**Hand-over note: visit to the gas-plant inspection contractor**

They inspect refineries and tank farms, and want their own people out of areas where gas may be present. They need a remote-controlled, explosion-proof tracked inspection robot that also carries their gas analysers. They fit the analysers themselves, so service must be possible in a plain workshop. They will take 60 a year.

- **Area:** flameproof to IEC 60079-1, group IIB, T4, with a 10 bar type test. Outdoors, in rain.
- **Payload:** 260 kg, its centre up to 150 mm above its mounting face.
- **Driving:** 6 km/h on the level. Slopes of 30 degrees, laden. Single steps of 150 mm. 70 mm clear under the belly.
- **Stopping:** a bystander can stop it. It holds on the slope without power.
- **Endurance:** two hours laden at 1 m/s on level ground, with no cable to the robot.
- **Size:** at most 850 mm wide, 1,350 long and 900 high; whip antennas may stand higher.
- **Own mass:** at most 360 kg, for their van's lift.
- **Viewing:** wide and close-up pictures, all round without a stop, and from straight up to straight down. Light ahead.
- **Must fit:** the rubber tracks they already stock (150 wide, 60 pitch, 46 links), and slings and tow ropes with 22 mm shackle pins.
- **Cost:** about €40,000 to build, with no more than €10,000 of special tooling in all.

They accept slow access to the inside if the running gear can be serviced from outside.

**Design reasoning**

## What slope and gas ask for

I aim at 286 kg own mass. The pieces add up to about 324 kg by estimate, so I size for that: 584 kg laden, or 5,730 N. The sprocket has 16 teeth of 60 mm, a pitch radius of 153 mm. Rolling resistance is taken as 0.08.

| Case, per side | Torque needed |
|---|---|
| 30 degrees, empty | 324 × 9.81 × (0.5 + 0.07) × 0.153 / 2 = about 140 N m |
| 30 degrees, laden | 5,730 × 0.57 × 0.153 / 2 = 250 N m |
| Turn on the spot, laden, grip 0.7, load on the end wheels | 0.7 × 5,730 × 0.301 / 0.58 × 0.153, plus 35 for rolling = about 350 N m |
| Hold on 30 degrees, laden | 5,730 × 0.5 × 0.153 / 2 = 219 N m |

The other ruling load is 10 bar inside every room that holds electrics.

## Layouts weighed

| Choice | Taken | Rejected, and why |
|---|---|---|
| Enclosure | One welded hull that also carries the tracks | Separate flameproof boxes need a frame as well, and glands between them. A cast hull needs patterns that eat the tooling budget |
| Motors | Lengthwise, on right-angle gearboxes | End to end: at the full 850 width about 470 is left inside, and two 232 motors fill it before any gearbox |
| Front idler | On a sprung bogie with the first wheel | Fixed to the hull, it would not follow the wheel, and track tension would change with every bump |
| Camera leads | Slip ring | A cable loop must stop and unwind |

## A hull that bears 10 bar

Front, floor and rear are one bent 8 mm S355 plate between 8 mm sides. A 10 mm bulkhead parts the battery from the switchgear. Ribs cross the floor; the widest bay is 180, so its stress is 1 × 180² / (2 × 8²) = 253 MPa. At 15 bar this would be 380, above yield.

Two aluminium lids close a 20 mm deck frame. Their ribs hang 17 into the openings, which adds stiffness without height. Each lid has a 25 mm flame path and 32 M10 screws. Pads and drive rings are welded to the sides, and all their threads are blind.

Four eyes of 24 take the shackles. All four lift the robot with the cowl off, and the rear pair tows it.

## Drive: torque against what is there

A 6.4 N m motor through 28 to 1 gives about 160 N m for good, with 400 at peak. At 3,000 rpm the robot does 107 × 0.96 = 103 m/min, or 6.2 km/h. The 12 N m spring brake holds 12 × 28 = 336 N m.

The track may pull the sprocket with 6.9 kN: 2,150 N of tension in both strands, plus 400 / 0.153. The outer 6208 bearing then takes 6.9 × 89 / 52 = 11.8 kN. Only a loose spline meets the gearbox, so this load stays in the housing. The shaft's 25 mm waist sees 130 MPa at peak torque. A bronze sleeve round the shaft, between the bearings, is the flame path.

## Wheels that keep the track on

Each side has three sprung road wheels, a raised front idler for steps and a high idler. Every wheel is a pair, and the track's guide lugs run between the halves.

End stations have springs of 66 N/mm, in pairs. The middle ones have 10, so that the end wheels carry the robot and it doesn't rock. Bump stroke is 18 mm; at its end the middle wheel clears the rear arm's cap by under 3 mm.

The idler slides on a 30 mm rod with 45 mm of travel, jacked by an M12 bolt. A step can press the guide lugs in beside the idler's head, so head and bogie have ramps that lead them out.

## A camera that turns without end

Pedestal, yoke and head form one flameproof room. Leads pass through a hollow spindle, the yoke and a hollow trunnion, and end in plugs that fit every bore.

| Axis | Needed, estimated | Available |
|---|---|---|
| Pan | about 1 N m: seal, tilt, start | 3.3 N m, 40 deg/s |
| Tilt | under 1 N m: seals, imbalance | 1.9 N m, 29 deg/s, self-locking |

## Making 60 a year without moulds

| Pieces | Material | Process, and what it asks |
|---|---|---|
| Hull plates, pads | S355 | Laser, bend, weld; stock left for milling after stress relief |
| Drive rings | S355 | Turned, welded in, finished with the pads |
| Cowl | 5052, 6061 | Laser, bend, weld; shims take up 3 a side |
| Nose guard | DC01, S235 | Punched, bent, welded; also shimmed |
| Lids, arms, bogies, clevises, camera yoke and head | 6061 | Milled; cutter radii in pockets |
| Wheels, drive housings, pivot caps, camera pedestal | 6061 | Turned |
| Axles, wheel hubs | C45 | Turned |
| Drive and pivot shafts, tension rods | 42CrMo4 | Turned; drive shafts splined, keyways milled; rods ground and chromed |
| Sprockets | 450 HB wear steel | Laser |
| Flame sleeves, tilt bushes | Phosphor bronze | Turned |

Tracks, dampers, motors, gearboxes, bearings, battery, servo drives, radios, lamp, camera modules, slip ring and flameproof fittings are bought.

## Power and cables

A 51.2 V, 50 Ah battery feeds two servo drives through a fuse, an isolator and a contactor. The electrics sit on an aluminium tray that leads heat into the side plates. Cables leave only through threaded flameproof entries. Loops let the rear lid rise 400 before its plugs are pulled. The stop button on the cowl starts a ramped stop, after which the brakes drop. A tilt sensor limits speed and ramp on slopes. There are no hydraulic hoses.

## Assembly and service

1. Weld, relieve, machine, pressure-test and coat the hull.
2. Lower in the gear motors; fit drive housings and shafts from outside.
3. Fit tray and battery; close the lids.
4. Fit guard, then cowl with camera.
5. Screw on pivots and brackets, then arms, sprockets and tracks.

Arms, wheels and sprockets come off without opening the hull.

## Check against the brief

| Target | Verdict |
|---|---|
| 850 × 1,350 × 900 | Met: 730 wide, about 1,210 long, 818 high with the head tilted |
| 360 kg | Met by estimate at 324, though 13% over my own aim; the changes I ask for must stay within the 36 kg left; to be weighed |
| 260 kg payload | To be tested: the cowl stands on the deck frame, and on a slope friction under six M6 screws holds it: at 7 kN each and a friction of 0.1 that is 6 × 7 × 0.1 = 4.2 kN, against (260 + 25) × 9.81 × 0.5 = 1.4 kN from payload, cowl and camera; see tipping below |
| 6 km/h | Met: 6.1, since the tilt sensor caps speed at 1.7 m/s |
| 30 degrees laden | Missed: it tips near 33 degrees, which leaves too little for bumps or a sudden stop; see tipping below. The drive is to be tested: about a minute at 250 N m, which at 0.4 m/s climbs 0.4 × 60 = 24 m, or 12 m in height; on a longer slope the motors must then cool, with the brakes holding, before it climbs on. 17 degrees for good |
| Hold without power | Met: 336 against 219 N m |
| Bystander's stop | Met from behind and both sides: the button stands 555 high at the cowl's tail, and stops the robot from 1.7 m/s in 1.7² / (2 × 1.5) = 0.96 m. From ahead it is out of reach; the risk assessment must settle whether a second one is needed there |
| 150 mm step | To be tested, once its torque, with guide lugs sliding, is worked out against the 400 N m there is |
| 70 mm clear | Met: 92 under the guard's hoop, about 76 at full bump |
| Two hours | By calculation 2.9 h: 2,560 Wh × 0.8 / (458 W / 0.75 + 100 W for electrics); to be tested |
| Viewing and light | Partly missed: pan is endless, tilt goes 90 degrees each way, and two cameras and a light bar are there; but straight down the yoke's own cross piece blocks the view, and a tall payload can hide the way ahead. A flameproof zoom camera that tilts, on the nose guard's hoop, must show both; it costs one more entry in the front wall and one in the bulkhead, and its mount and its lead's way past the guard have to be worked out |
| Tracks, shackles | Tracks: met in width, pitch and length, 46 × 60 = 2,760 round the wheels; lugs and slots have to be measured on one of theirs. Shackles: the eyes of 24 pass the 22 pins, but a shackle's side has only 31 between hull and track, and 24 at the front; to be tried with theirs. Lifting needs the cowl off |
| Running gear serviced from outside | Met: arms, wheels, sprockets and drive shafts come off with the lids closed |
| Analysers fitted by them, plain workshop | Fitting met: four M10 threads in the cowl, 342 × 250 apart. Whether analysers need power or data has to be asked; the front lid has two plugged entries, but no lead is in the model yet. Service is to be tried with hand tools and a press |
| IIB, T4, 10 bar, rain | Missed: the hull is sized for 10 bar, and I expect IIB to ask for 12; see pressure below. T4 and rain are to be tested |
| 60 a year, €40,000, tooling | Not costed; laser-cut, bent and machined pieces need no moulds or patterns, but the weld template and the louvres' forming tool do count. All must be priced before release |

Trade-offs I accept, save where I ask for a change or leave a point open:

- **Tipping.** Laden, the centre of mass lies about 434 high and 287 ahead of the last wheel, so the robot tips near 33 degrees. Slope and starting ramp together use 0.61 of the 0.65 available. This holds only on even ground at 0.4 m/s. The end wheels must stand further apart, by as much as sums and a laden test on a safety rope, with bumps and a sudden stop on 30 degrees, show; that costs torque in turns. Arms, springs and the track's path over the same 46 links have to be worked out anew for it. The model that follows has none of the three changes I ask for, from nose camera to hull pressure, and all three hold up its release.
- **Pressure.** The hull is not sized for 15 bar, which the standard asks where the reference pressure isn't measured. So it must be measured in every room: 10 bar covers up to 10 / 1.5 = 6.7, and above that the room needs thicker walls or closer ribs. I expect that it will: ethylene, the test gas for IIB, can reach about 8 in a closed room, which asks for 1.5 × 8 = 12 bar. The steel, kept under 320 MPa at 10 bar, could then reach 320 × 1.2 = 384, above its yield of 355. Which walls, ribs and welds must grow, and by how much, has to be worked out.
- **Steps.** Guide lugs may slide on the bogie's rib, which costs torque and wear. Open: if either proves too high, the rib must change.
- **Recovery.** The brakes have no hand release, so a dead robot is dragged, laden with about 0.7 × 5,730 = 4.0 kN on the level. The contractor has yet to say whether that will do; if not, the brakes need a release that works from outside.
- **Access.** Each lid has 32 screws.

design.py (build123d, millimetres) builds the pieces and their assembly, and ends with product, the parts list, where each made piece names the folder of its shop programs. Its other words: bodies: what moves as one, the first standing still; joins: how the copies of a body hold; joints: a tree, each at 0 in the pose drawn; stops: copies that meet at the end of a range; loops: pins that close a linkage; couples: gears, screws, belts and cables; followers: pushed along until they touch; rolls: how it runs on the floor; springs: their two ends; cables: drawn only; order: each copy with the way it comes from, and how far; show: about six seconds of the product at work; along: threaded on before the wire is fixed; carries: the load of its use; yearly: how many are made in a year; spec: the ratings, loads, sizes and flows of such a product; drives: what moves each axis; tools: tool points with their payload. Part 1 of 4:

FILE: design.py
"""Explosion-proof tracked inspection robot. x runs across (its left is +x), y rearward, z up."""

import math
from collections import defaultdict
from functools import cache

from build123d import *


def toward(start, length, angle):
    """The point that lies at a length and an angle from another."""
    return (start[0] + length * math.cos(math.radians(angle)), start[1] + length * math.sin(math.radians(angle)))


def less(a, b):
    return (a[0] - b[0], a[1] - b[1])


def ring(circle, count, first=0):
    return [toward((0, 0), circle / 2, first + 360 * k / count) for k in range(count)]


def corners(a, b, about=(0, 0)):
    return [(about[0] + u * a / 2, about[1] + v * b / 2) for u in (-1, 1) for v in (-1, 1)]


# Metric fasteners, by thread diameter: stainless A4-80, all set with medium thread locker; none passes a flameproof wall
PITCH = {3: 0.5, 4: 0.7, 5: 0.8, 6: 1, 8: 1.25, 10: 1.5, 12: 1.75}
FINE = 1.5  # pitch of M20 and M25
CLEAR = {3: 3.4, 4: 4.5, 5: 5.5, 6: 6.6, 8: 9, 10: 11, 12: 13.5}
HEAD = {3: 5.5, 4: 7, 5: 8.5, 6: 10, 8: 13, 10: 16}
SINK = {3: 6.5, 5: 9.5, 6: 11, 8: 14}
KEY = {3: 2.5, 4: 3, 5: 4, 6: 5, 8: 6, 10: 8}
HEXAGON = {6: (10, 4), 8: (13, 5.3), 12: (18, 7.5)}  # ISO 4017 heads: across flats, height
WASHER = {6: (6.4, 18, 1.6), 8: (8.4, 23, 4)}  # ISO 7093 and DIN 6340: hole, outside, thickness
CONE = 2.24  # countersunk head, in thread diameters
EDGE = 0.5  # lead-in chamfer
BREAK, THIN_BREAK = 0.3, 0.2  # on cut edges that a hand meets, in plate and in thin sheet; small pieces are tumbled instead
SLIP = 0.05  # play of a pilot
UNDER = 0.02  # how much smaller aluminium is reamed for a dowel pin
FIT_UP = 0.3  # play of a piece that only drops into its hole
WELD_PLAY = 3  # on each side of a weldment that goes over another; shims of 1 to 5, picked at assembly, take it up

# Track 150 x 60 x 46, and what it runs over; places are (y, z)
TRACK_X, TRACK_W, LINK, LINKS = 290, 150, 60, 46
BELT, CORD, TREAD, GUIDE_H = 11, 7, 10, 17  # the steel cords lie 7 deep, and are 46 links long round the wheels
TOOTH_SLOT = (28, 16)
GUIDE, GUIDE_X = (30, 15), 27  # the guide lugs have under 2 of play to the wheels, less than the teeth have in their slots
TREAD_BAR = [(17, -2), (33, -17), (71, 10), (59, 27)]  # (across, along) from a slot's middle
WHEEL_D, WHEEL_SEAT, WHEEL_FACE, WHEEL_BACK = 150, 58, 16, 22
WHEEL_RIM, WHEEL_WEB, WHEEL_BOSS, WHEEL_PCD, WHEEL_PILOT = 138, 5, 92, 58, 30
BOSS_FACE, PILOT_DEEP, DISH_R, RING_R, RING_W, RING_DEEP = 14, 11.5, 3, 20, 2, 1
AXLE_FLANGE_T, AXLE_PILOT_L, AXLE_END = 8, 3, 48
AXLE_Z = WHEEL_D / 2 + BELT + TREAD
ROAD = [(-350, AXLE_Z), (0, AXLE_Z), (252, AXLE_Z)]
FRONT_IDLER, HIGH_IDLER, DRIVE = (-468, 302), (82, 433), (460, 224)
TEETH, SPROCKET_T, TOOTH_TIP = 16, 12, 159
SPROCKET_RING, SPROCKET_HOLES = (135, 3, 1), (34, ring(126, 8))  # the line round its rim: radius, width, depth; holes behind the disc
SPROCKET_R = round(TEETH * LINK / math.tau - CORD, 1)

# Suspension
STATIONS = ("bogie", "middle arm", "rear arm")
PIVOT = [(-226, 181), (-160, 264), (83, 221)]
BLOCK = [(-195, 347), (-122, 349), (174, 342)]
CLEVIS_REACH, PIN_DROP = (-68, 77, 77), 4
DAMPER_L, DAMPER_LEAN, DAMPER_X = 183, (222, 270, 255), 22
BUMP, DROOP = 18, 12  # the damper's stroke each way
EYE_D, EYE_W, EYE_SLOT, PIN_D, PIN_L = 20, 14, 15, 8, 70
TOP_PIN = [(y + reach, z - PIN_DROP) for (y, z), reach in zip(BLOCK, CLEVIS_REACH)]
LUG = [toward(pin, DAMPER_L, lean) for pin, lean in zip(TOP_PIN, DAMPER_LEAN)]
BARREL_W, FLANGE_W, ARM_W, WEB_W = 72, 68, 52, 16
BARREL_D, BOSS_D = (84, 75, 75), 60
CAP = [(8, 67, 0, 28), (5, 62, 40, 5), (5, 62, 40, 5)]  # screw, its circle, first angle, thickness
SAW_D, SAW_OFF = 80, 28  # round floor of the slots for the dampers' eyes
PIVOT_BLOCK, PIVOT_BLOCK_T, PIVOT_HOLES, PIVOT_SEAT, PIVOT_HEAD, PIVOT_GRIP = 78, 19, 58, 36, 44, 11
CLEVIS_NOSE, BLOCK_R = 14, 3
SEAT_DEEP = 1.5  # the groove in a block that squares its clevis or fork
BLOCK_W, BLOCK_L, BLOCK_HOLES, BLOCK_GRIP, CLEVIS_SCREWS = 60, 137, 39, 91, 24
BLOCK_DOWELS, DOWEL = [(-20, 0), (20, 0)], (10, 12, 10)  # they take the dampers' twist: size in the pad, size and length in the block
IDLER_BLOCK_Z, IDLER_BLOCK_W, IDLER_BLOCK_L, IDLER_HOLES, FORK_SCREWS = 294, 78, 125, (58, 39), 24
# The tensioner: a plain rod slides in two bushes, and a bolt beside it jacks it out
# At 4900 N in the track and full take-up the rod bears 300 MPa at the mouth, and the bushes 42
ROD_D, ROD_LEAN, ROD_SPAN, ROD_GUIDE, ROD_WEB, TAKE_UP = 30, -68, (24, 171), 118, 11, (-25, 20)
ROD_BUSH, ROD_BUSH_END, ROD_DRAIN = (34, 20), 150, (4.5, 195, -12)
NECK_L, NECK_SIDES, NECK_PIN_AT, NECK_PIN, GUIDE_PIN = 56, (-43, 22), 40, (8, 50), (10, 20)
JACK, JACK_ASIDE, JACK_THREAD = (12, 70), -32, 30
HORN_FRONT, HORN_RIB, RIB_KNEE, RIB_END, HEEL = -43, 8, (133, -19), (172, -23), (190, -2, 20)  # the rib along the bogie's front edge; places are (along, aside) of the rod
# A step presses the track's guide lugs in between idler head and bogie; a ramp in each lane leads them out again
RAMP_X, RAMP_FOOT, HORN_RAMP, NECK_RAMP = 17, -19, 20, 35  # where the lanes begin; the ramps' foot, aside of the rod; their angles to it
LUG_R, LUG_LOCK = (12, 11, 11), (90, 35, 30)  # and the angle of the set screw that holds each lug's pin
HORN = round(sum(a * b for a, b in zip(less(LUG[0], FRONT_IDLER), toward((0, 0), 1, ROD_LEAN))) - LUG_R[0], 2)

# Ball bearings: bore, outside, width
B6004, B6005, B6208 = (20, 42, 12), (25, 47, 12), (40, 80, 18)
SEAL = (40, 62, 7)
PIVOT_GROOVE, SPINDLE_GROOVE, GROOVE_W, END_THREAD = 23.9, 19, 1.3, (8, 19)  # DIN 471; the thread in a shaft's end

# Hull: two flameproof rooms to IEC 60079-1, group IIB. At the 10 bar of the type test the steel stays under 320 MPa.
# Its steel flame faces are phosphated, its aluminium ones anodised; all are set in non-hardening grease behind an O-ring
HULL_X, WALL, DECK_X, COWL_T, PAD_T = 184, 8, 190, 4, 11
INNER_X, PAD_X = HULL_X - WALL, HULL_X + PAD_T
OUTREACH = TRACK_X - PAD_X
FLOOR_Z, DECK_Z, FRAME_T, BEAD = 123, 408, 20, 5
FRAME_Z = DECK_Z - FRAME_T
FRAME_STOCK, PAD_STOCK, RING_STOCK = 5, 4, 3  # what is left on each for milling the welded hull
FRAME_TIE, TIE_HOLES = 24, 200  # a tie across each opening keeps the frame from drawing in, and is milled out after welding
FRONT_Y, GLACIS_Y, REAR_Y, GLACIS, PAN_R = -432, -338, 535, 40, 12
KNEE_Z = FLOOR_Z + (GLACIS_Y - FRONT_Y) / math.tan(math.radians(GLACIS))
PAN = [(FRONT_Y, FRAME_Z), (FRONT_Y, KNEE_Z), (GLACIS_Y, FLOOR_Z), (REAR_Y, FLOOR_Z), (REAR_Y, FRAME_Z)]
FRAME_Y = (-445, 541)
BULKHEAD_Y, BULKHEAD_T, BULKHEAD_HOLES = 47, 10, [(-18, 366), (18, 366), (150, 366)]
LID, LID_T, LID_GRIP, OPENING = (2 * (DECK_X - COWL_T - WELD_PLAY), 482), 18, 8, (300, 417)  # flame path 25 wide, and 9.5 to the screws' holes
LID_Y = (BULKHEAD_Y - 243.5, BULKHEAD_Y + 243.5)
LID_RIBBED, LID_RIBS, LID_SKIN, CELL, CELL_PITCH, CELL_R = (276, 396), 17, 8, 50, 60, 10  # the ribs hang into the opening
LID_CELLS = [(i * CELL_PITCH, j * CELL_PITCH) for i in range(-2, 3) for j in range(-3, 4)]
# 32 screws M10, drawn up to 20 kN. With prying, the worst takes 23 kN at 10 bar and 28 at 15, and bears 34.8; the flame joint then opens 0.04 and 0.09
LID_BOLTED, LID_PITCHES, LID_SCREW, LID_WASHER, LID_THREAD = (330, 447), (8, 8), (10, 20), (20, 2), (12.5, 15)
LID_SCREWS = [(LID_BOLTED[0] * (i / LID_PITCHES[0] - 0.5), LID_BOLTED[1] * (j / LID_PITCHES[1] - 0.5))
              for i in range(LID_PITCHES[0] + 1) for j in range(LID_PITCHES[1] + 1) if i % LID_PITCHES[0] == 0 or j % LID_PITCHES[1] == 0]
LID_GROOVE, CORD_D, CORD_R, CORD_WIDE, CORD_DEEP, LID_EDGE_SCREW = (355, 472), 3, 12, 4.2, 2.3, (140, 9)
LID_ENTRIES, PLUG_OUTLET = [(s * 2 * CELL_PITCH, 2 * CELL_PITCH) for s in (-1, 1)], (30, 40)  # for the camera and the stop button
RIB, RAIL_Y, RIB_Y, RAIL_SCREW_X = (2 * INNER_X, 16, 30), (-235, -102), (240, 430), 134  # ribs across the floor; the front two carry the battery
PANEL_Z, SOCKET_X, COAX_X, LAMP_SOCKET = 350, -62, 118, (120, 315)  # in the rear and the front wall
BREATHERS = [(130, -20), (130, 480)]  # one in the floor of each room
LEDGE, LEDGE_TOP = (45, 316, 8), 312
DRIVE_PILOT, GEAR_BOLTS = 80, ring(100, 6)
DRIVE_RING, DRIVE_BOLTS = (162, 118, 18), ring(144, 6, 30)  # outside, recess, thickness
RING_SPIGOT, RING_PROUD, RING_FLOOR, RING_SEAL = 124, 3, 3, 122  # it stands proud inside the side plate; the housing's O-ring
RING_LAND = (114, 1)  # the gearbox's raised seat
GEAR_X = INNER_X - RING_PROUD
BOSS, BOSS_L, BOSS_THREAD = (16, 22), 26, (8, 17)  # welded in for the guard's bolts
# It is towed by the rear eyes and, with the cowl off, lifted by all four; a shackle's pin goes through each front eye and the guard's cheek beside it
EYE, FRONT_EYE, FRONT_EYE_R, REAR_EYE, REAR_EYE_R, EYE_WAY = 24, (-472, 380), 22, (562, 268), 26, 32
# The pads that carry the running gear reach down to the floor's ribs, and stiffen the side plates
PAD_FOOT, PAD_KNEE, PAD_LEG = FLOOR_Z + 1, 200, 17
RELIEF_DEEP, RELIEFS = 3, {8: 13, DOWEL[0]: 15, PIVOT_HEAD: 50}  # behind each hole, so that no tool cuts the side plate
TOOLING, TOOLING_DEEP = (6.5, 14), 5  # two counterbored holes in each pad, under its blocks, to hold it by
FRONT_TOOLING, REAR_TOOLING = BLOCK[:2], [BLOCK[2], (HIGH_IDLER[0], IDLER_BLOCK_Z)]
FRONT_PAD = [(-266, PAD_FOOT), (-186, PAD_FOOT), (-186, PAD_KNEE), (-150, PAD_KNEE), (RAIL_Y[1] - PAD_LEG, PAD_FOOT), (RAIL_Y[1] + PAD_LEG, PAD_FOOT), (-120, 225), (-120, 310),
             (-91, 318), (-91, FRAME_Z), (-226, FRAME_Z), (-226, 316), (-200, 304), (-200, 235), (-266, 221)]
REAR_PAD = [(43, 181), (123, 181), (123, 275), (195, 290), (RIB_Y[0] - PAD_LEG, PAD_KNEE), (RIB_Y[0] - PAD_LEG, PAD_FOOT), (RIB_Y[0] + PAD_LEG, PAD_FOOT), (RIB_Y[0] + PAD_LEG, PAD_KNEE),
            (205, 373), (143, 373), (120, 325), (43, 325)]

# Cowl and guard
NOSE_Y, NOSE_Z, TAIL_Y, COWL_Z, COWL_SLOPE, COWL_R = -545, 413, 539, 517, 10, 6
COWL_KNEE = round(NOSE_Y + (COWL_Z - NOSE_Z) / math.tan(math.radians(COWL_SLOPE)))
COWL = [(TAIL_Y, DECK_Z), (TAIL_Y, COWL_Z), (COWL_KNEE, COWL_Z), (NOSE_Y, NOSE_Z)]
COWL_SLOT, COWL_SHIM = (14, 7.5), (18, 14)  # the slots take 4 each way; a shim's foot and top
COWL_SCREWS = [(y, DECK_Z + LID_EDGE_SCREW[1]) for y in (LID_Y[0] - LID_EDGE_SCREW[0], LID_Y[1] - LID_EDGE_SCREW[0], LID_Y[1] + LID_EDGE_SCREW[0])]
# The payload's centre may lie up to 150 above its seat. Laden so, the robot stands on 33 degrees, uphill and downhill alike
PAYLOAD_Y, PAYLOAD_BAR = -160, (30, 290, 16)
PAYLOAD_HOLES = (2 * (DECK_X - COWL_T) - PAYLOAD_BAR[0], 250)  # 4 x M10
STOP_Y, STOP_HOLE = 490, 25.5  # the stop button stands on the cowl
FIN_X, FIN_W, FIN_BEVEL, FIN_Y, FIN, FIN_SCREWS = 150, 24, 5, 65, [(0, 0), (355, 0), (355, 3), (285, 54), (65, 29), (0, 3)], (75, 175, 275)
ANTENNA, ANTENNA_Z, ANTENNA_STUD, BRACKET, BRACKET_T = (190, 554), 495, 18, (410, 30), 5
GUARD_T, GUARD_R, GUARD_LEAN, CREASE_Z, GUARD_END_Z = 2, 18, 13.5, 312, 118
GUARD_CHEEK_T, GUARD_HOLE, GUARD_SHIM = 4, 14, (38, 24)  # the holes take 3 each way
GUARD_X = HULL_X + WELD_PLAY + GUARD_CHEEK_T
CREASE = (NOSE_Y + (DECK_Z - CREASE_Z) * math.tan(math.radians(GUARD_LEAN)), CREASE_Z)
BROW_L = 98
GUARD = [toward(CREASE, BROW_L, 90 + GUARD_LEAN), CREASE, (CREASE[0] + (CREASE_Z - GUARD_END_Z) * math.tan(math.radians(GLACIS)), GUARD_END_Z)]
LOUVRE, LOUVRE_X, LOUVRE_FIRST, LOUVRE_PITCH, NOTCH = (88, 22), 64, 27, 45, (34, 18)
LOUVRE_RISE = 26  # as high as a turret press forms
LAMP_WINDOW, LAMP_UP, LAMP_SCREW_DEEP = (293, 72), 47, 30
LAMP_GLAND = (-120, -35.5, -36)  # under the lamp
CHEEK_SCREWS = [(-400, 360), (-400, 268), (-330, 168)]
HOOP_D, HOOP_WALL, HOOP_R, HOOP_X, HOOP_OFF, HOOP_TOP, HOOP_END = 25, 2, 50, 171, 13, 462, (-300, 105)

# Drive train, measured outward from the hull's side
HOUSING_D, HOUSING_L, HOUSING_FLANGE, COVER_PCD, COVER_T = 104, 80, (DRIVE_RING[0], DRIVE_RING[2] + 10), 92, 8
HOUSING_FOOT, HEAD_POCKET = RING_FLOOR + 1, (15, 8.5)
SLEEVE_D, SLEEVE, SLEEVE_GAP, SLEEVE_LIP, COLLAR_D = 56, (27, 57), 0.25, 52, 48  # a shaft gland to IEC 60079-1, group IIB
DRIVE_BEARINGS, HUB_SPAN, HUB_BORE, HUB_D, HUB_PCD = (8, 60), (92, 141), 35, 50, 70
DRIVE_SEAT, DRIVE_SHOULDER = B6208[0] + 0.01, 72  # k5, for the inner rings; the bore of what an outer ring stands against
SPROCKET_AT, DISC_T = TRACK_X - HULL_X, 4
MOTOR_X, MOTOR_W, MOTOR_Y, MOTOR_PCD, RATIO = 89, 130, 360, 145, 28
HUB_KEY, HUB_KEY_AT = (10, 8, 45), 116
# A greased spline of module 1 lets the shaft float 0.14 in the gearbox; both seats are cut in line, and with their fits put it 0.1 off at most
SPLINE_TEETH, SPLINE_SPAN, SPLINE_PLAY, WAIST_D, WAIST_L, WAIST_R = 28, (-68, -43), 0.3, 25, 34, 2

# Camera: heights above the cowl, and its head about the tilt axis. Its covers are set in non-hardening grease.
# Pedestal, yoke, pods and head are one flameproof room to IEC 60079-1, group IIB: every joint is 12.5 long or more, with a gap of 0.1
# (0.2 at the spindle), and every thread in a wall is blind. Its leads end in plugs that pass every bore on their way; none is spliced or cemented
CAMERA_Y, PAN_ANGLE, TILT_Z = 197, 45, 229
PEDESTAL = [(157, 0), (157, 55), (190, 98), (190, 125)]
PEDESTAL_H, PEDESTAL_FLOOR, PLATE_Z, TOP_Z = PEDESTAL[-1][1], 12, 83, 116
FOOT_HOLE, FOOT_HOLE_Z, FOOT_HOLE_ANGLE = (2.5, 3), 7, -75
CAMERA_SCREWS, CAMERA_GLAND, CAMERA_SOCKET = ring(140, 6), (20, 42), (6, -50)
PLATE, PLATE_PCD, TOP_D, TOP_PCD, HUB_L, SPIGOT, SPINDLE_GAP = (160, 8), 150, 184, 172, 34, 13, 0.2
PAN_TEETH, TILT_TEETH, BACKLASH = (72, 24), (48, 24), 0.08  # module 1
PAN_FACE, TILT_FACE, TILT_HUB, MOTOR_SHAFT, MOTOR_PILOT = 4, 5, 7, 6, 14
PAN_CENTRES, TILT_CENTRES = sum(PAN_TEETH) / 2, sum(TILT_TEETH) / 2
BRIDGE, BRIDGE_Z, BRIDGE_PCD, BRIDGE_SCREWS, WAY_Z, WAY_D = (136, 90, 24), 127, 30, (72, 11), 16.5, 8.5
BRIDGE_DOWELS, CHEEK_DOWEL = (44, 18), (4, 12)
DOWEL_SLOT = (5, 4.02)  # one dowel places a cheek; the other, in this slot, only squares it
CHEEK_T, CHEEK_W, CHEEK_TOP = 17, 96, 57
POD, POD_MID, POD_H, POD_R, POD_EDGE, POD_FLANGE, POD_NOTCH = (80, 146), -22, 38, 32, 26, 4, 8.4
POD_END_SCREWS = [(0, 52), (-22, -96), (22, -96)]  # their heads stand in notches
POD_SCREWS = POD_END_SCREWS + corners(88, 57, (0, -18.5))
POD_ROOMS = [((54, 101), -12.5, 10, 12.5), ((12, 45), -67, 5.5, 20), ((34, 86), -11, 8, 34)]  # size, middle, corner, depth
SPINDLE_BORE, SPINDLE_NOSE, ROTOR_D, ROTOR_SLEEVE = 10.5, (16, 6), 7.8, (5, 14)
SPINDLE_SEAT = B6004[0] + 0.01  # k5, for the upper bearing
WAY_TUBE, TUBE_SEAT, CHEEK_WAY = (11, 8, 27), 14, 7.5  # outside, bore, length
LEAD_PLUG, POD_SOCKET, POD_SOCKET_Z, MODULE_L = (7, 6, 8), (9.5, 18), 14, (52, 26)  # a plug's size, nose and grip; the zoom and the wide-angle camera
MOTOR_PLATE, GEAR_ROOM, GEAR_ROOM_MID = (50, 97, 9), (77, 6), -12
MOTOR_PLATE_SCREWS, WORM_SCREWS = corners(34, 87, (0, POD_ROOMS[0][1])), corners(18, 33, (0, 8))
HEAD_W, HEAD_DEEP, HEAD_H, HEAD_R, HEAD_SPLIT, HEAD_ROOM, HEAD_SCREWS = 134, 96, 104, 12, 36, (102, 88), corners(124, 60)
HEAD_WALL, SIDE_WALL = 6, (HEAD_W - HEAD_ROOM[0]) / 2
BEZEL, BEZEL_T, BEZEL_R, LENS_UP, LENS_X, LENS_D, GLASS, GLASS_LIP = (122, 59), 14, 3, 9, 31.5, 34, (38, 10), 2.5
BEZEL_DOTS, MODULE_SCREWS = ring(45, 4), [(0, -24), (0, 24)]
GLASS_SEAT = HEAD_WALL + BEZEL_T - GLASS_LIP  # from inside
TILT_STOP_R, TILT_STOP_SLOT = 30, (8, 4)  # a screw's head in a slot of each cheek stops the tilt at 91 degrees, where it finds its zero
HOME_SWITCH, HOME_X, HOME_SCREWS, HOME_WAY, MAGNET, MAGNET_X = (14, 23, 6), -45.5, [(-3, -7), (-3, 7)], 23, (6, 3), -29.5  # the pan's zero
TRUNNION_FLANGE, TRUNNION_PCD, WHEEL_SCREWS = (46, 4), 34, ring(14, 3, 90)
TRUNNION_D, TRUNNION_L, TRUNNION_SPIGOT, TRUNNION_BORE = 20, 20.5, 18, 7.5
TILT_BUSH, BUSH_FLANGE, O_RING, O_GROOVE = 26, (32, 2, 1.1), (17.5, 1.5), (17.6, 2, 4)  # the flange's size and how far it is sunk; the groove's floor and ends

# Electrics on the tray: (x, y) of each unit's middle
TRAY, TRAY_Y, TRAY_Z = (296, 356, 6), 293, LEDGE_TOP
TRAY_TOP, TRAY_SCREWS = TRAY_Z + TRAY[2], corners(276, 220, (0, 245))
UNITS = {  # size, places
    "Servo drive": ((84, 124, 48), [(84, 196), (-84, 196)]),
    "Fuse holder": ((24, 70, 34), [(-18, 180)]),
    "Drive fuses": ((44, 44, 26), [(18, 300)]),
    "Branch fuses": ((30, 40, 30), [(-58, 432)]),
    "Return bar": ((24, 70, 26), [(18, 180)]),
    "Contactor": ((44, 50, 62), [(18, 385)]),
    "Converter": ((60, 76, 30), [(-92, 338)]),
    "Brake supply": ((30, 50, 36), [(-42, 345)]),
    "Tilt sensor": ((36, 36, 20), [(66, 434)]),
    "Radio": ((44, 40, 40), [(COAX_X, 436), (-COAX_X, 436)]),
}
CHOPPER, CHOPPER_AT, CHOPPER_WAY = (80, 200, 18), (0, 235), (-32, 287)  # under the tray
CAMERA_CONNECTOR, EAR, EAR_T = (18, 30, 16), 12, 5
BOARD, BOARD_AT, BOARD_HOLES, STANDOFF = (80, 120, 1.6), (88, 338), corners(72, 112), 10
BOARD_PLUGS = {"supply": (-30, -18), "contactor": (-32, 30), "stop": (-23, 50), "video radio": (-5, 50), "control radio": (16, 50),
               "lamp": (31, 28), "camera": (31, -18), "left drive": (16, -50), "right drive": (-8, -50)}
BATTERY = (240, 330, 195)

X, Y, UP, DOWN = (1, 0, 0), (0, 1, 0), (0, 0, 1), (0, 0, -1)
BASE = (Align.CENTER, Align.CENTER, Align.MIN)
HANG = (Align.CENTER, Align.CENTER, Align.MAX)


# ---------------------------------------------------------------- sketches and holes


def steps(z, *rows):
    """Corner points (diameter, z) of a stepped shaft or bore that begins at z; each row is a diameter and where it ends."""
    points = []
    for d, end in rows:
        points += [(d, z), (d, end)]
        z = end
    return points


def half_section(outside, bore=None, edge=EDGE):
    """The half section of a round piece, with its square outer corners chamfered."""
    bore = bore or [(0, outside[0][1]), (0, outside[-1][1])]
    plain = [Vector(d / 2, 0, z) for d, z in outside + bore[::-1]]
    plain = [p for p, q in zip(plain, plain[1:] + plain[:1]) if (p - q).length > 1e-6]
    points = []
    for a, p, b in zip(plain[-1:] + plain, plain, plain[1:] + plain[:1]):
        u, v = (p - a).normalized(), (b - p).normalized()
        broken = edge and p.X > 0 and u.X * v.Z - u.Z * v.X > 0.99 and min((p - a).length, (b - p).length) > 1.9 * edge
        points += [p - u * edge, p + v * edge] if broken else [p]
    return Face(Wire.make_polygon(points))


def wrap(*circles):
    """The outline of a band laid anticlockwise round circles (x, y, r); a negative r is an inside corner."""
    pairs = list(zip(circles, circles[1:] + circles[:1]))
    headings = [math.degrees(math.atan2(b[1] - a[1], b[0] - a[0]) - math.asin((b[2] - a[2]) / math.dist(a[:2], b[:2]))) for a, b in pairs]
    edges = []
    for (a, b), heading, onward in zip(pairs, headings, headings[1:] + headings[:1]):
        turn = (onward - heading) % 360 - 360 * (b[2] < 0)
        edges.append(Edge.make_line(toward(a, a[2], heading - 90), toward(b, b[2], heading - 90)))
        edges.append(Edge.make_three_point_arc(*(toward(b, b[2], heading - 90 + turn * k / 2) for k in range(3))))
    return Face(Wire(edges))


def inward(line, t):
    """A line of points moved t to its left."""
    ways = [math.degrees(math.atan2(b[1] - a[1], b[0] - a[0])) for a, b in zip(line, line[1:])]
    turns = [(a, (b - a + 180) % 360 - 180) for a, b in zip(ways[:1] + ways, ways + ways[-1:])]
    return [toward(p, t / math.cos(math.radians(turn / 2)), way + turn / 2 + 90) for p, (way, turn) in zip(line, turns)]


def bent_section(line, t, r):
    """A sheet of thickness t to the left of a line (y, z), with inner bend radius r."""
    inner = inward(line, t)
    with BuildSketch(Plane.YZ) as section:
        with BuildLine():
            FilletPolyline(*line, radius=r + t)
            FilletPolyline(*inner, radius=r)
            Line(line[0], inner[0])
            Line(line[-1], inner[-1])
        make_face()
    return section.sketch


def cut_edges(sheet, t):
    """The square edges along both sides of a sheet of thickness t."""
    normals = defaultdict(list)
    for face in sheet.faces():
        for edge in face.edges():
            normals[edge].append(face.normal_at(edge @ 0.5))
    return [edge for edge, ways in normals.items() if abs(ways[0].dot(ways[-1])) < 0.01 and abs(edge.length - t) > 0.01]


def bore(*rows, lead=0):
    """A stepped hole down from each current location; each row is a diameter and its depth."""
    points = steps(0, *((d, -depth) for d, depth in rows))
    if lead:
        points[:1] = [(rows[0][0] + 2 * lead, 0), (rows[0][0], -lead)]
    add(Solid.revolve(half_section(points[::-1], edge=0), 360, Axis.Z), mode=Mode.SUBTRACT)


def tapped(d, depth, pitch=None):
    """A blind thread, with its core hole two and a half pitches deeper."""
    pitch = pitch or PITCH[d]
    bore((d, depth), (round(d - pitch + 0.001, 1), depth + 2.5 * pitch))


def countersunk(d, depth):
    """The hole for an ISO 10642 screw."""
    points = [(CLEAR[d], -depth), (CLEAR[d], (CLEAR[d] - CONE * d) / 2), (CONE * d, 0)]
    add(Solid.revolve(half_section(points, edge=0), 360, Axis.Z), mode=Mode.SUBTRACT)


def at(points, z=0):
    return Locations(*[(*p, z) for p in points])


def under(points, z=0):
    """Places on an underside, for holes that run upward."""
    return Locations(*[Location((*p, z), (180, 0, 0)) for p in points])


def facing(origin, way, x_dir=None):
    return Plane(origin, x_dir, way).location if x_dir else Plane(origin, z_dir=way).location


def radial(centre, r, angle):
    """A place that faces away from a centre, at a radius and an angle."""
    return facing((*toward(centre, r, angle), 0), (*toward((0, 0), 1, angle), 0))


def gear_outline(teeth, backlash=BACKLASH, below=1.25, above=1):
    """Involute teeth of module 1 and 20 degrees, the first along x."""
    pitch_r = teeth / 2
    base, root, tip = pitch_r * math.cos(math.radians(20)), pitch_r - below, pitch_r + above

    def involute(r):
        return math.tan(a := math.acos(min(base / r, 1))) - a

    def flank(r):
        return math.degrees((math.pi / 2 - backlash) / teeth + involute(pitch_r) - involute(r))

    edges, low = [], max(base, root + 0.3)
    for k in range(teeth):
        def spot(r, side, mid=360 * k / teeth):
            return toward((0, 0), r, mid + side * flank(r))
        following = toward((0, 0), root, 360 * (k + 1) / teeth - flank(root))
        edges += [
            Edge.make_line(spot(root, -1), spot(low, -1)),
            Edge.make_three_point_arc(spot(low, -1), spot(pitch_r, -1), spot(tip, -1)),
            Edge.make_three_point_arc(spot(tip, -1), spot(tip, 0), spot(tip, 1)),
            Edge.make_three_point_arc(spot(tip, 1), spot(pitch_r, 1), spot(low, 1)),
            Edge.make_line(spot(low, 1), spot(root, 1)),
            Edge.make_line(spot(root, 1), following),
        ]
    return Face(Wire(edges))


def turned(outside, inside=None, edge=EDGE):
    """A piece that is only turned."""
    with BuildPart() as piece:
        revolve(half_section(outside, inside, edge), Axis.Z)
    return piece.part


def socket(across_flats, top, depth):
    with BuildSketch(Plane.XY.offset(top - depth)) as hexagon:
        RegularPolygon(across_flats / 2, 6, major_radius=False)
    return hexagon.sketch


# ---------------------------------------------------------------- standard parts


@cache
def make_screw(standard, d, length):
    """ISO 4762 cap, ISO 10642 countersunk, ISO 7380 button and ISO 4026 set screws."""
    head, top, key = {
        "ISO4762": ([(d, 0), (HEAD[d], 0), (HEAD[d], 0.9 * d), (0.9 * HEAD[d], d)], d, KEY[d]),
        "ISO10642": ([(d, (1 - CONE) * d / 2), (CONE * d, 0)], 0, 0.65 * d),
        "ISO7380": ([(d, 0), (1.9 * d, 0), (1.85 * d, 0.15 * d), (1.45 * d, 0.4 * d), (0.8 * d, 0.55 * d)], 0.55 * d, 0.6 * d),
        "ISO4026": ([(d, 0)], 0, 0.5 * d),
    }[standard]
    tip = min(0.12 * d, 0.6)
    with BuildPart() as screw:
        revolve(half_section([(d - 2 * tip, -length), (d, tip - length), *head], edge=0), Axis.Z)
        extrude(socket(key, top, 0.45 * d), 0.45 * d, mode=Mode.SUBTRACT)
    return screw.part


@cache
def make_bolt(d, length):
    """ISO 4017: a spanner reaches it between hull and track, where no key does."""
    flats, height = HEXAGON[d]
    with BuildPart() as bolt:
        add(make_nut(d, flats, height))
        revolve(half_section([(d - 1.2, -length), (d, 0.6 - length), (d, height)], edge=0), Axis.Z)
    return bolt.part


@cache
def make_washer(d):
    hole, outside, thick = WASHER[d]
    return turned(steps(0, (outside, thick)), steps(0, (hole, thick)), 0)


@cache
def make_lid_screw():
    """ISO 4762, with a captive washer whose bonded lip seals the hole; z = 0 is the washer's underside."""
    with BuildPart() as screw:
        with Locations((0, 0, LID_WASHER[1])):
            add(make_screw("ISO4762", *LID_SCREW))
        Cylinder(LID_WASHER[0] / 2, LID_WASHER[1], align=BASE)
    return screw.part


@cache
def make_lock_nut():
    """ISO 7040 M8."""
    with BuildPart() as nut:
        add(make_nut(8, 13, 6.8))
        revolve(half_section([(12.2, 6.8), (10.4, 9.2)], steps(6.8, (8, 9.2)), 0), Axis.Z)
    return nut.part


@cache
def make_bearing_ring(size, outer):
    d, outside, width = size
    split = d + 0.32 * (outside - d)
    inside, outside = (split + 0.6, outside) if outer else (d, split)
    return turned(steps(0, (outside, width)), steps(0, (inside, width)), 0.3)


@cache
def make_circlip(groove):
    """DIN 471, 1.2 thick."""
    with BuildPart() as clip:
        with BuildSketch():
            with Locations((0, 0.55)):
                Circle(groove / 2 + 2.3)
            with Locations((0, -groove / 2 - 1)):
                RectangleRounded(11, 5, 1)
                Rectangle(3.6, 8, mode=Mode.SUBTRACT)
            Circle(groove / 2, mode=Mode.SUBTRACT)
        extrude(amount=1.2)
    return clip.part


@cache
def make_key(size):
    """DIN 6885 A, lying along x."""
    width, height, length = size
    with BuildPart() as key:
        with BuildSketch():
            SlotOverall(length, width)
        extrude(amount=height)
    return key.part


@cache
def make_lip_seal():
    d, outside, width = SEAL
    with BuildPart() as seal:
        revolve(half_section(steps(0, (outside, width)), [(d + 4, 0), (d, 2), (d, 2.5), (d + 3, 5), (d, width - 0.5), (d, width)], 0), Axis.Z)
    return seal.part


@cache
def make_pin(size, over=0):
    """ISO 2338 h8, which slides in; ISO 8734 m6, hardened, stands a little over its hole."""
    d, length = size
    return turned([(0.8 * d, 0), (d + over, 0.1 * d), (d + over, length - 0.1 * d), (0.8 * d, length)], edge=0)


@cache
def make_o_ring(inside, cord):
    """Drawn before it is squeezed."""
    with BuildPart() as seal:
        Torus((inside + cord) / 2, cord / 2)
    return seal.part


@cache
def make_rod_bush():
    outside, length = ROD_BUSH
    return turned(steps(0, (outside, length)), steps(0, (ROD_D, length)), 0.4)


@cache
def make_lead_plug():
    """It is pushed home; a flat keys its nose."""
    d, nose, grip = LEAD_PLUG
    with BuildPart() as plug:
        revolve(half_section(steps(-nose, (d - 1, 0), (d, grip)), edge=0), Axis.Z)
        with Locations((0, d / 2)):
            Box(d, 2, nose, align=HANG, mode=Mode.SUBTRACT)
    return plug.part


@cache
def make_breather():
    """Flameproof breather and drain M20 x 1.5. Air and water pass its sintered disc; a slot lets the water in at the floor."""
    with BuildPart() as plug:
        revolve(half_section(steps(-10, (20, 0), (23, 5))), Axis.Z)
        extrude(socket(24, 5, 5), 5)
        with Locations((0, 0, 5)):
            bore((14, 1))
        with Locations((0, 0, -10)):
            Box(3, 20, 2.5, align=BASE, mode=Mode.SUBTRACT)
    return plug.part


@cache
def make_gland(cable=8):
    """Flameproof gland M20 x 1.5; without a cable, its stopping plug."""
    with BuildPart() as gland:
        revolve(half_section(steps(-10, (20, 0), (23, 24 if cable else 5))), Axis.Z)
        extrude(socket(24, 6, 6), 6)
        if cable:
            extrude(socket(24, 19, 10), 10)
            with Locations((0, 0, 24)):
                bore((cable, 34))
    return gland.part


@cache
def make_antenna_coupler():
    """Cast shut; capacitors pass the radio signal and block the supply."""
    with BuildPart() as coupler:
        revolve(half_section(steps(-10, (20, 0), (23, 14), (12, 24))), Axis.Z)
        extrude(socket(24, 10, 10), 10)
    return coupler.part


@cache
def make_deck_socket():
    with BuildPart() as body:
        revolve(half_section(steps(-LID_T, (18, -12), (20, 0), (29, 22)), [(0, -LID_T), (0, 8), (22, 8), (22, 22)]), Axis.Z)
        extrude(socket(30, 6, 6), 6)
    return body.part


@cache
def make_deck_plug():
    """Keyed and angled, with a locking ring."""
    with BuildPart() as plug:
        revolve(half_section(steps(8, (22, 22), (34, 30), (28, 51))), Axis.Z)
        with Locations(facing((0, 0, PLUG_OUTLET[1]), (0, -1, 0))):
            Cylinder(8, PLUG_OUTLET[0], align=BASE)
    return plug.part


@cache
def make_standoff():
    with BuildPart() as post:
        extrude(socket(5.5, STANDOFF, STANDOFF), STANDOFF)
        Cylinder(1.5, 6, align=HANG)
        with Locations((0, 0, STANDOFF)):
            bore((3, 7))
    return post.part


# ---------------------------------------------------------------- hull

FRONT_ENTRY = facing((LAMP_SOCKET[0], FRONT_Y, LAMP_SOCKET[1]), (0, -1, 0), (0, 0, -1))


@cache
def make_hull_pan():
    """Front wall, glacis, floor and rear wall in one bent plate."""
    with BuildPart() as pan:
        extrude(bent_section(PAN, WALL, PAN_R), INNER_X, both=True)
        with Locations(*[facing((x, REAR_Y, PANEL_Z), (0, 1, 0)) for x in (0, SOCKET_X)]):
            bore((25, WALL))  # M25 x 1.5 entries
        with Locations(*[facing((x, REAR_Y, PANEL_Z), (0, 1, 0)) for x in (-COAX_X, COAX_X)], FRONT_ENTRY):
            bore((20, WALL))  # M20 x 1.5 entries
        with under(BREATHERS, FLOOR_Z):
            bore((20, WALL))  # M20 x 1.5
    return pan.part


@cache
def make_side_plate():
    """Its holes locate the drive ring and the bosses, which are welded into them."""
    with BuildPart() as plate:
        with BuildSketch() as outline:
            Polygon(*inward(PAN, -BEAD), align=None)
            fillet(outline.vertices().filter_by(lambda v: v.Y < FRAME_Z - 1), PAN_R + WALL + BEAD)
            add(wrap((*DRIVE, DRIVE_RING[0] / 2 + BEAD + 2), (REAR_Y + RIB[2] - BEAD, DRIVE[1] - 10, 12), (*REAR_EYE, REAR_EYE_R)))
            add(wrap((*FRONT_EYE, FRONT_EYE_R), (FRONT_Y + 10, FRONT_EYE[1] - 58, 8), (FRONT_Y + 10, FRONT_EYE[1] - 28, 8)))
            with at([FRONT_EYE, REAR_EYE]):
                Circle(EYE / 2, mode=Mode.SUBTRACT)
        extrude(amount=WALL)
        chamfer(cut_edges(plate, WALL), BREAK)
        with BuildSketch():
            with at(CHEEK_SCREWS):
                Circle((BOSS[0] + FIT_UP) / 2)
            with Locations(DRIVE):
                Circle((RING_SPIGOT + FIT_UP) / 2)
        extrude(amount=WALL, mode=Mode.SUBTRACT)
    return plate.part


def pad(outline, stations, tooling, more=()):
    """Welded all round onto a side plate, which shuts its threads and seats from behind. Its face and holes are cut after that, from the drive's axis."""
    holes = {
        PIVOT_HEAD: [PIVOT[k] for k in stations],
        8: [*more, *[p for k in stations for p in corners(PIVOT_HOLES, PIVOT_HOLES, PIVOT[k]) + corners(BLOCK_HOLES, BLOCK_HOLES, BLOCK[k])]],
        DOWEL[0]: [(BLOCK[k][0] + u, BLOCK[k][1] + v) for k in stations for u, v in BLOCK_DOWELS],
    }
    hole, sink = TOOLING
    drilled = [(hole, -PAD_T), (hole, 0.3 * (hole - sink) - TOOLING_DEEP), (sink, -TOOLING_DEEP), (sink, 0)]
    with BuildPart() as plate:
        with BuildSketch() as shape:
            Polygon(*outline, align=None)
            fillet(shape.vertices(), 4)
        extrude(amount=PAD_T)
        for d, points in holes.items():
            with under(points):
                bore((RELIEFS[d], RELIEF_DEEP), (d, PAD_T))
        with at(tooling, PAD_T):
            add(Solid.revolve(half_section(drilled, edge=0), 360, Axis.Z), mode=Mode.SUBTRACT)
    return plate.part


@cache
def make_front_pad():
    return pad(FRONT_PAD, (0, 1), FRONT_TOOLING)


@cache
def make_rear_pad():
    return pad(REAR_PAD, (2,), REAR_TOOLING, corners(*IDLER_HOLES, (HIGH_IDLER[0], IDLER_BLOCK_Z)))


@cache
def make_right_front_pad():
    return mirror(make_front_pad(), Plane.XY)


@cache
def make_right_rear_pad():
    return mirror(make_rear_pad(), Plane.XY)


def ring_section(stock=0):
    """Outside and inside of the drive ring, with stock on every face that is milled."""
    outside, recess, thick = DRIVE_RING
    back = GEAR_X - HULL_X - stock
    return steps(back, (RING_LAND[0], GEAR_X - HULL_X + RING_LAND[1]), (RING_SPIGOT, 0), (outside, thick + stock)), steps(back, (DRIVE_PILOT - 2 * stock, RING_FLOOR + stock), (recess - 2 * stock, thick + stock))


@cache
def make_drive_ring():
    """Let through the side plate, and welded all round on both sides. Its back seats the gearbox; its recess is the housing's flame path, 14 long; its threads are blind."""
    with BuildPart() as seat:
        revolve(half_section(*ring_section(), 0), Axis.Z)
        with at(GEAR_BOLTS, RING_FLOOR):
            bore((CLEAR[8], RING_FLOOR + HULL_X - GEAR_X))
        with at(DRIVE_BOLTS, DRIVE_RING[2]):
            tapped(8, 12)
    return seat.part


@cache
def make_weld_boss():
    """A blind thread in the side plate; z = 0 is flush with the outside."""
    with BuildPart() as boss:
        revolve(half_section(steps(-BOSS_L, (BOSS[1], -WALL), (BOSS[0], 0))), Axis.Z)
        tapped(*BOSS_THREAD)
    return boss.part


@cache
def make_bulkhead():
    """Welded all round, it shuts the battery's room off from the switchgear, and bears 10 bar from either side."""
    with BuildPart() as wall:
        with BuildSketch():
            with Locations((0, (FLOOR_Z + WALL + FRAME_Z) / 2)):
                Rectangle(2 * INNER_X, FRAME_Z - FLOOR_Z - WALL)
        extrude(amount=BULKHEAD_T / 2, both=True)
        with at(BULKHEAD_HOLES, BULKHEAD_T / 2):
            bore((20, BULKHEAD_T))  # M20 x 1.5
    return wall.part


@cache
def make_hull_rib():
    with BuildPart() as rib:
        Box(*RIB, align=BASE)
    return rib.part


@cache
def make_battery_rail():
    with BuildPart() as rail:
        Box(*RIB, align=BASE)
        with at([(-RAIL_SCREW_X, 0), (RAIL_SCREW_X, 0)], RIB[2]):
            tapped(8, 15)
    return rail.part


@cache
def make_deck_frame():
    """Its top is the lids' flame face, Ra 6.3 or finer; 5 of steel stays under each thread."""
    with BuildPart() as frame:
        with BuildSketch():
            with Locations((0, sum(FRAME_Y) / 2)):
                RectangleRounded(2 * DECK_X, FRAME_Y[1] - FRAME_Y[0], 2)
        extrude(amount=FRAME_T)
        chamfer(cut_edges(frame, FRAME_T), BREAK)
        with BuildSketch():
            with at([(0, y) for y in LID_Y]):
                RectangleRounded(*OPENING, 12)
        extrude(amount=FRAME_T, mode=Mode.SUBTRACT)
        with at([(x, y + middle) for middle in LID_Y for x, y in LID_SCREWS], FRAME_T):
            bore((LID_SCREW[0], LID_THREAD[0]), (LID_SCREW[0] - PITCH[LID_SCREW[0]], LID_THREAD[1]))
    return frame.part


def groove_band(width):
    with BuildSketch() as band:
        RectangleRounded(LID_GROOVE[0] + width, LID_GROOVE[1] + width, CORD_R + width / 2)
        RectangleRounded(LID_GROOVE[0] - width, LID_GROOVE[1] - width, CORD_R - width / 2, mode=Mode.SUBTRACT)
    return band.sketch


@cache
def make_lid():
    """A ribbed plate; z = 0 is its flame face."""
    with BuildPart() as lid:
        with BuildSketch():
            RectangleRounded(*LID, 8)
        extrude(amount=LID_T)
        Box(*LID_RIBBED, LID_RIBS, align=HANG)
        for cells, deep in ((LID_ENTRIES, LID_RIBS), ([p for p in LID_CELLS if p not in LID_ENTRIES], LID_RIBS + LID_T - LID_SKIN)):
            with BuildSketch(Plane.XY.offset(-LID_RIBS)):
                with at(cells):
                    RectangleRounded(CELL, CELL, CELL_R)
            extrude(amount=deep, mode=Mode.SUBTRACT)
        extrude(groove_band(CORD_WIDE), CORD_DEEP, mode=Mode.SUBTRACT)  # weather seal, outside the flame path and the screws
        with at(LID_SCREWS, LID_T):
            bore((LID_WASHER[0] + 1, LID_T - LID_GRIP), (CLEAR[LID_SCREW[0]], LID_T))
        with at(LID_ENTRIES, LID_T):
            bore((20, LID_T))  # M20 x 1.5
        with Locations(*[facing((x, y, LID_EDGE_SCREW[1]), (x, 0, 0)) for x, y in corners(LID[0], 2 * LID_EDGE_SCREW[0])]):
            tapped(6, 14)
    return lid.part


@cache
def make_lid_seal():
    """It lies against the groove's outer wall; drawn before it is squeezed."""
    out = (CORD_WIDE - CORD_D) / 2
    with BuildPart() as seal:
        with BuildSketch(Plane.XY.offset(CORD_DEEP / 2), mode=Mode.PRIVATE) as middle:
            RectangleRounded(LID_GROOVE[0] + 2 * out, LID_GROOVE[1] + 2 * out, CORD_R + out)
        with BuildSketch(Plane((LID_GROOVE[0] / 2 + out, 0, CORD_DEEP / 2), z_dir=Y)):
            Circle(CORD_D / 2)
        sweep(path=middle.sketch.wire())
    return seal.part


# The payload's seat on the cowl's slope: x across, y up the slope, z outward
RISE = (COWL[2][1] - COWL[3][1]) / (COWL_KNEE - NOSE_Y)
PAYLOAD = facing((0, PAYLOAD_Y, COWL_Z - RISE * (COWL_KNEE - PAYLOAD_Y)), (0, -RISE, 1), X)


@cache
def make_cowl_top():
    with BuildPart() as cowl:
        extrude(bent_section(COWL, COWL_T, COWL_R), DECK_X, both=True)
        with Locations((0, CAMERA_Y, COWL_Z)):
            with at([CAMERA_GLAND]):
                bore((34, COWL_T))
            with at(CAMERA_SCREWS):
                bore((CLEAR[6], COWL_T))
        with at([(s * FIN_X, FIN_Y + y) for s in (1, -1) for y in FIN_SCREWS], COWL_Z):
            bore((CLEAR[6], COWL_T))
        with Locations((0, STOP_Y, COWL_Z)):
            bore((STOP_HOLE, COWL_T))
        with Locations(*[PAYLOAD * Pos(*p) for p in corners(*PAYLOAD_HOLES)]):
            bore((CLEAR[10], COWL_T))
        chamfer(cut_edges(cowl, COWL_T), BREAK)
    return cowl.part


@cache
def make_payload_bar():
    """Welded into the corner between the cowl's top and side."""
    with BuildPart() as bar:
        Box(*PAYLOAD_BAR, align=HANG)
        with at([(0, s * PAYLOAD_HOLES[1] / 2) for s in (1, -1)]):
            bore((10, PAYLOAD_BAR[2]))
    return bar.part


@cache
def make_cowl_side():
    rear, corner, knee, _ = inward(COWL, COWL_T)
    tip = toward(knee, (knee[1] - DECK_Z - 2) / math.sin(math.radians(COWL_SLOPE)), 180 + COWL_SLOPE)
    with BuildPart() as side:
        with BuildSketch() as outline:
            Polygon(rear, corner, knee, tip, (tip[0], DECK_Z), align=None)
            fillet(outline.vertices().filter_by(lambda v: v.Y > COWL_Z - 2 * COWL_T), COWL_R)
            with at(COWL_SCREWS):
                SlotOverall(*COWL_SLOT, mode=Mode.SUBTRACT)
        extrude(amount=COWL_T / 2, both=True)
    return side.part


@cache
def make_cowl_shim():
    """Stuck to a lid's edge; its cone leads the cowl on."""
    foot, top = COWL_SHIM
    return turned([(foot, 0), (foot, WELD_PLAY - (foot - top) / 2), (top, WELD_PLAY)], steps(0, (CLEAR[6], WELD_PLAY)), 0)

@cache
def make_antenna_bracket():
    length, leg = BRACKET
    with BuildPart() as bracket:  # equal angle
        with BuildSketch(Plane.YZ):
            Polygon((0, 0), (leg, 0), (leg, BRACKET_T), (BRACKET_T, BRACKET_T), (BRACKET_T, leg), (0, leg), align=None)
        extrude(amount=length / 2, both=True)
        chamfer(bracket.edges().sort_by_distance((0, BRACKET_T, BRACKET_T))[1:], BREAK)  # all but its root
        with under([(s * ANTENNA[0], ANTENNA[1] - TAIL_Y) for s in (1, -1)]):
            bore((CLEAR[8], BRACKET_T))
    return bracket.part


@cache
def make_deck_rail():
    """One of the two rails that flank the camera."""
    with BuildPart() as rail:
        with BuildSketch():
            Polygon(*FIN, align=None)
        extrude(amount=FIN_W / 2, both=True)
        for s in (1, -1):
            for a, b in zip(FIN[2:], FIN[3:]):
                with Locations(facing(((a[0] + b[0]) / 2, (a[1] + b[1]) / 2, s * FIN_W / 2), UP, (*less(b, a), 0))):
                    Box(2 * FIN[1][0], FIN_BEVEL * math.sqrt(2), FIN_BEVEL * math.sqrt(2), rotation=(45, 0, 0), mode=Mode.SUBTRACT)
        with Locations(*[facing((y, 0, 0), (0, -1, 0)) for y in FIN_SCREWS]):
            tapped(6, 15)
    return rail.part


@cache
def make_antenna():
    rows = [(8, 0), (14, 12), (11, 70), (7, 385), (8, 395), (2.5, 772), (4, 780)]
    return turned(steps(-ANTENNA_STUD, *rows), edge=0.3)


@cache
def make_nut(d, across_flats, height):
    with BuildPart() as nut:
        extrude(socket(across_flats, height, height), height)
        revolve(half_section([(across_flats, 0), (1.16 * across_flats, 0.05 * across_flats), (1.16 * across_flats, height - 0.05 * across_flats), (across_flats, height)], steps(0, (d, height)), 0), Axis.Z, mode=Mode.INTERSECT)
    return nut.part


# ---------------------------------------------------------------- guard and lamp

# The guard's two outer faces, from the crease: x across, y up the face, z outward
BROW = facing((0, *CREASE), (0, *toward((0, 0), 1, 180 + GUARD_LEAN)), (1, 0, 0))
CHIN = facing((0, *CREASE), (0, *toward((0, 0), 1, 180 + GLACIS)), (1, 0, 0))
CHIN_L = math.dist(GUARD[1], GUARD[2])
LOUVRES = [(s * LOUVRE_X, -LOUVRE_FIRST - k * LOUVRE_PITCH) for s in (-1, 1) for k in range(5)]
LAMP_SCREW = toward(toward(CREASE, LAMP_UP, 90 + GUARD_LEAN), LAMP_SCREW_DEEP, GUARD_LEAN)


def louvre_blade():
    """A lanced blade, about its root."""
    width, length = LOUVRE
    middle = [(-1, -GUARD_T / 2), (0, -GUARD_T / 2), toward((0, -GUARD_T / 2), length, -LOUVRE_RISE)]
    with BuildPart() as blade:
        with BuildSketch(Plane.YZ):
            Polygon(*inward(middle, -GUARD_T / 2), *inward(middle, GUARD_T / 2)[::-1], align=None)
        extrude(amount=width / 2 - 0.05, both=True)
        chamfer(cut_edges(blade, GUARD_T), THIN_BREAK)
    return blade.part


@cache
def make_guard_plate():
    width, length = LOUVRE
    roots = [CHIN * Pos(x, y - length / 2) for x, y in LOUVRES]
    with BuildPart() as plate:
        extrude(bent_section(GUARD, GUARD_T, GUARD_R), GUARD_X, both=True)
        with Locations(BROW * Pos(0, LAMP_UP)):
            Box(*LAMP_WINDOW, GUARD_T, align=HANG, mode=Mode.SUBTRACT)
        with Locations(*[CHIN * Pos(s * (GUARD_X - NOTCH[0] / 2), NOTCH[1] / 2 - CHIN_L) for s in (-1, 1)]):
            Box(*NOTCH, GUARD_T, align=HANG, mode=Mode.SUBTRACT)  # the hoop passes here
        with Locations(*[CHIN * Pos(x, y) for x, y in LOUVRES]):
            Box(width, length, GUARD_T, align=HANG, mode=Mode.SUBTRACT)
        chamfer([edge for edge in cut_edges(plate, GUARD_T) if all((edge.center() - root.position).length > length / 2 for root in roots)], THIN_BREAK)
        with Locations(*roots):
            add(louvre_blade())
    return plate.part


@cache
def make_guard_cheek():
    top, crease, foot = inward(GUARD, GUARD_T)
    foot = toward(foot, NOTCH[1] + 2, 90 + GLACIS)
    under_bead, ahead = FRAME_Z - BEAD - 2, FRAME_Y[0] - WELD_PLAY - 1
    behind = [(-310, foot[1]), (-310, 185), (-382, 280), (-382, under_bead), (ahead, under_bead), (ahead, DECK_Z - WELD_PLAY)]
    with BuildPart() as cheek:
        with BuildSketch() as outline:
            Polygon(top, crease, foot, *behind, align=None)
            fillet(outline.vertices().sort_by_distance(crease)[0], GUARD_R)
            with at(CHEEK_SCREWS + [LAMP_SCREW]):
                Circle(GUARD_HOLE / 2, mode=Mode.SUBTRACT)
            with Locations(FRONT_EYE):
                Circle(EYE_WAY / 2, mode=Mode.SUBTRACT)
        extrude(amount=GUARD_CHEEK_T / 2, both=True)
    return cheek.part


@cache
def make_guard_shim():
    """A horseshoe, pushed in along -x behind the guard's cheek."""
    length, width = GUARD_SHIM
    with BuildPart() as shim:
        with BuildSketch():
            with Locations(((length - width) / 2, 0)):
                RectangleRounded(length, width, 3)
            with Locations((-width / 2, 0)):
                SlotCenterToCenter(width, CLEAR[8], mode=Mode.SUBTRACT)
        extrude(amount=WELD_PLAY)
    return shim.part


def hoop_line():
    """Corners of the hoop's centre line, from its left end over the top to its right."""
    _, knee, _ = inward(GUARD, -HOOP_OFF)
    top = (knee[0] - (HOOP_TOP - knee[1]) * math.tan(math.radians(GUARD_LEAN)), HOOP_TOP)
    heel = (knee[0] + (knee[1] - HOOP_END[1]) * math.tan(math.radians(GLACIS)), HOOP_END[1])
    leg = [HOOP_END, heel, knee, top]
    return [(HOOP_X, *p) for p in leg] + [(-HOOP_X, *p) for p in leg[::-1]]


@cache
def make_hoop():
    with BuildPart() as hoop:
        with BuildLine() as path:
            FilletPolyline(*hoop_line(), radius=HOOP_R)
        with BuildSketch(Plane(hoop_line()[0], z_dir=(0, -1, 0))):
            Circle(HOOP_D / 2)
            Circle(HOOP_D / 2 - HOOP_WALL, mode=Mode.SUBTRACT)
        sweep(path=path.wire())
    return hoop.part


@cache
def make_tube_plug():
    """Its four ribs are drawn as they sit, bent back by the tube."""
    inside = HOOP_D - 2 * HOOP_WALL
    ribs = [row for k in range(4) for row in ((inside - 2.4, -11.3 + 2.8 * k), (inside, -10.4 + 2.8 * k))]
    return turned([*steps(-13, *ribs, (inside - 2.4, 0), (HOOP_D, 2.4)), (HOOP_D - 3.2, 4)], steps(-13, (inside - 5.6, 0), (0, 4)), 0)


@cache
def make_hoop_stud():
    return turned(steps(0, (8, 5)))


LAMP_FACE, EMITTERS = (284, 52), [(23.4 * (i - 5.5), 12.5 * s) for i in range(12) for s in (-1, 1)]
LAMP_ENTRY = facing(LAMP_GLAND, (0, -1, 0), X)


@cache
def make_lamp_housing():
    with BuildPart() as housing:
        Box(LAMP_WINDOW[0] - 1, LAMP_WINDOW[1] - 1, 22, align=HANG)
        with Locations((0, 0, -22)):
            with GridLocations(0, 12, 1, 5):
                Box(LAMP_WINDOW[0] - 1, 3, 30, align=HANG)  # cooling fins
            Box(LAMP_WINDOW[0] - 1, 51, 18, align=HANG)
        with Locations((0, 0, -LAMP_SCREW_DEEP)):
            Cylinder(10, 2 * HULL_X, rotation=(0, 90, 0))
        with Locations(*[facing((s * HULL_X, 0, -LAMP_SCREW_DEEP), (s, 0, 0)) for s in (1, -1)]):
            bore((8, 18))
        with Locations(LAMP_ENTRY):
            Cylinder(14.5, 20, align=HANG)
            bore((20, 14))  # M20 x 1.5
        Box(*LAMP_FACE, 16, align=HANG, mode=Mode.SUBTRACT)
    return housing.part


@cache
def make_lamp_reflector():
    with BuildPart() as reflector:
        Box(*LAMP_FACE, 11, align=HANG)
        with at(EMITTERS):
            Cone(4, 11, 9, align=HANG, mode=Mode.SUBTRACT)
        with at(EMITTERS, -9):
            Cylinder(2.5, 2, align=BASE)
    return reflector.part


@cache
def make_lamp_glass():
    with BuildPart() as glass:
        Box(*LAMP_FACE, 4, align=HANG)
    return glass.part


# ---------------------------------------------------------------- track and wheels


def track_loop(out):
    """The track's line at a distance outside the wheels."""
    rollers = [(ROAD[0], WHEEL_D / 2), (ROAD[2], WHEEL_D / 2), (DRIVE, SPROCKET_R), (HIGH_IDLER, WHEEL_D / 2), (FRONT_IDLER, WHEEL_D / 2)]
    return wrap(*[(*centre, r + out) for centre, r in rollers])


@cache
def track_places(shift=0):
    """A place on the cord line for each link: x along the track, y across it, z outward."""
    line = track_loop(CORD).outer_wire()
    shares = [(k + shift + 0.94) / LINKS % 1 for k in range(LINKS)]
    return [facing(line.position_at(u), line.tangent_at(u).cross(Vector(UP)), line.tangent_at(u)) for u in shares]


@cache
def make_track():
    """Rubber track with steel cores: chevron tread, sprocket slots and two rows of guide lugs."""
    tread, guides = [], []
    for s in (1, -1):
        with BuildPart() as lug:
            with BuildSketch(Plane.XY.offset(BELT - CORD - 6)):
                Polygon(*[(-along, s * across) for across, along in TREAD_BAR][::s], align=None)
            extrude(amount=TREAD + 6, taper=9, dir=(0, 0, 1))
            with Locations(Location((-2, s * 46, BELT + TREAD - CORD), (0, 0, -s * 54.5))):
                Box(30, 3.5, 5, align=HANG, mode=Mode.SUBTRACT)  # sipe
        with BuildPart() as stud:
            with BuildSketch(Plane.XY.offset(BELT - CORD - 2)):
                with Locations((0, s * 23)):
                    Rectangle(21, 17, rotation=s * 38)
            extrude(amount=TREAD + 2, taper=9)
        with BuildPart() as guide:
            with BuildSketch(Plane.XY.offset(2 - CORD)):
                with Locations((0, s * GUIDE_X)):
                    Rectangle(*GUIDE)
            extrude(amount=-GUIDE_H - 2, taper=8)
        tread.append(lug.part)
        guides += [stud.part, guide.part]
    with BuildPart() as track:
        extrude(track_loop(BELT).cut(track_loop(0)), TRACK_W / 2, both=True)
        add([place * lug for place in track_places() for lug in tread] + [place * lug for place in track_places(0.5) for lug in guides])
        with Locations(*track_places()):
            Box(*TOOTH_SLOT, 2 * BELT, mode=Mode.SUBTRACT)
        Box(1000, TREAD, 2 * TRACK_W, align=(Align.CENTER, Align.MAX, Align.CENTER), mode=Mode.SUBTRACT)  # flattened by the ground
    return track.part
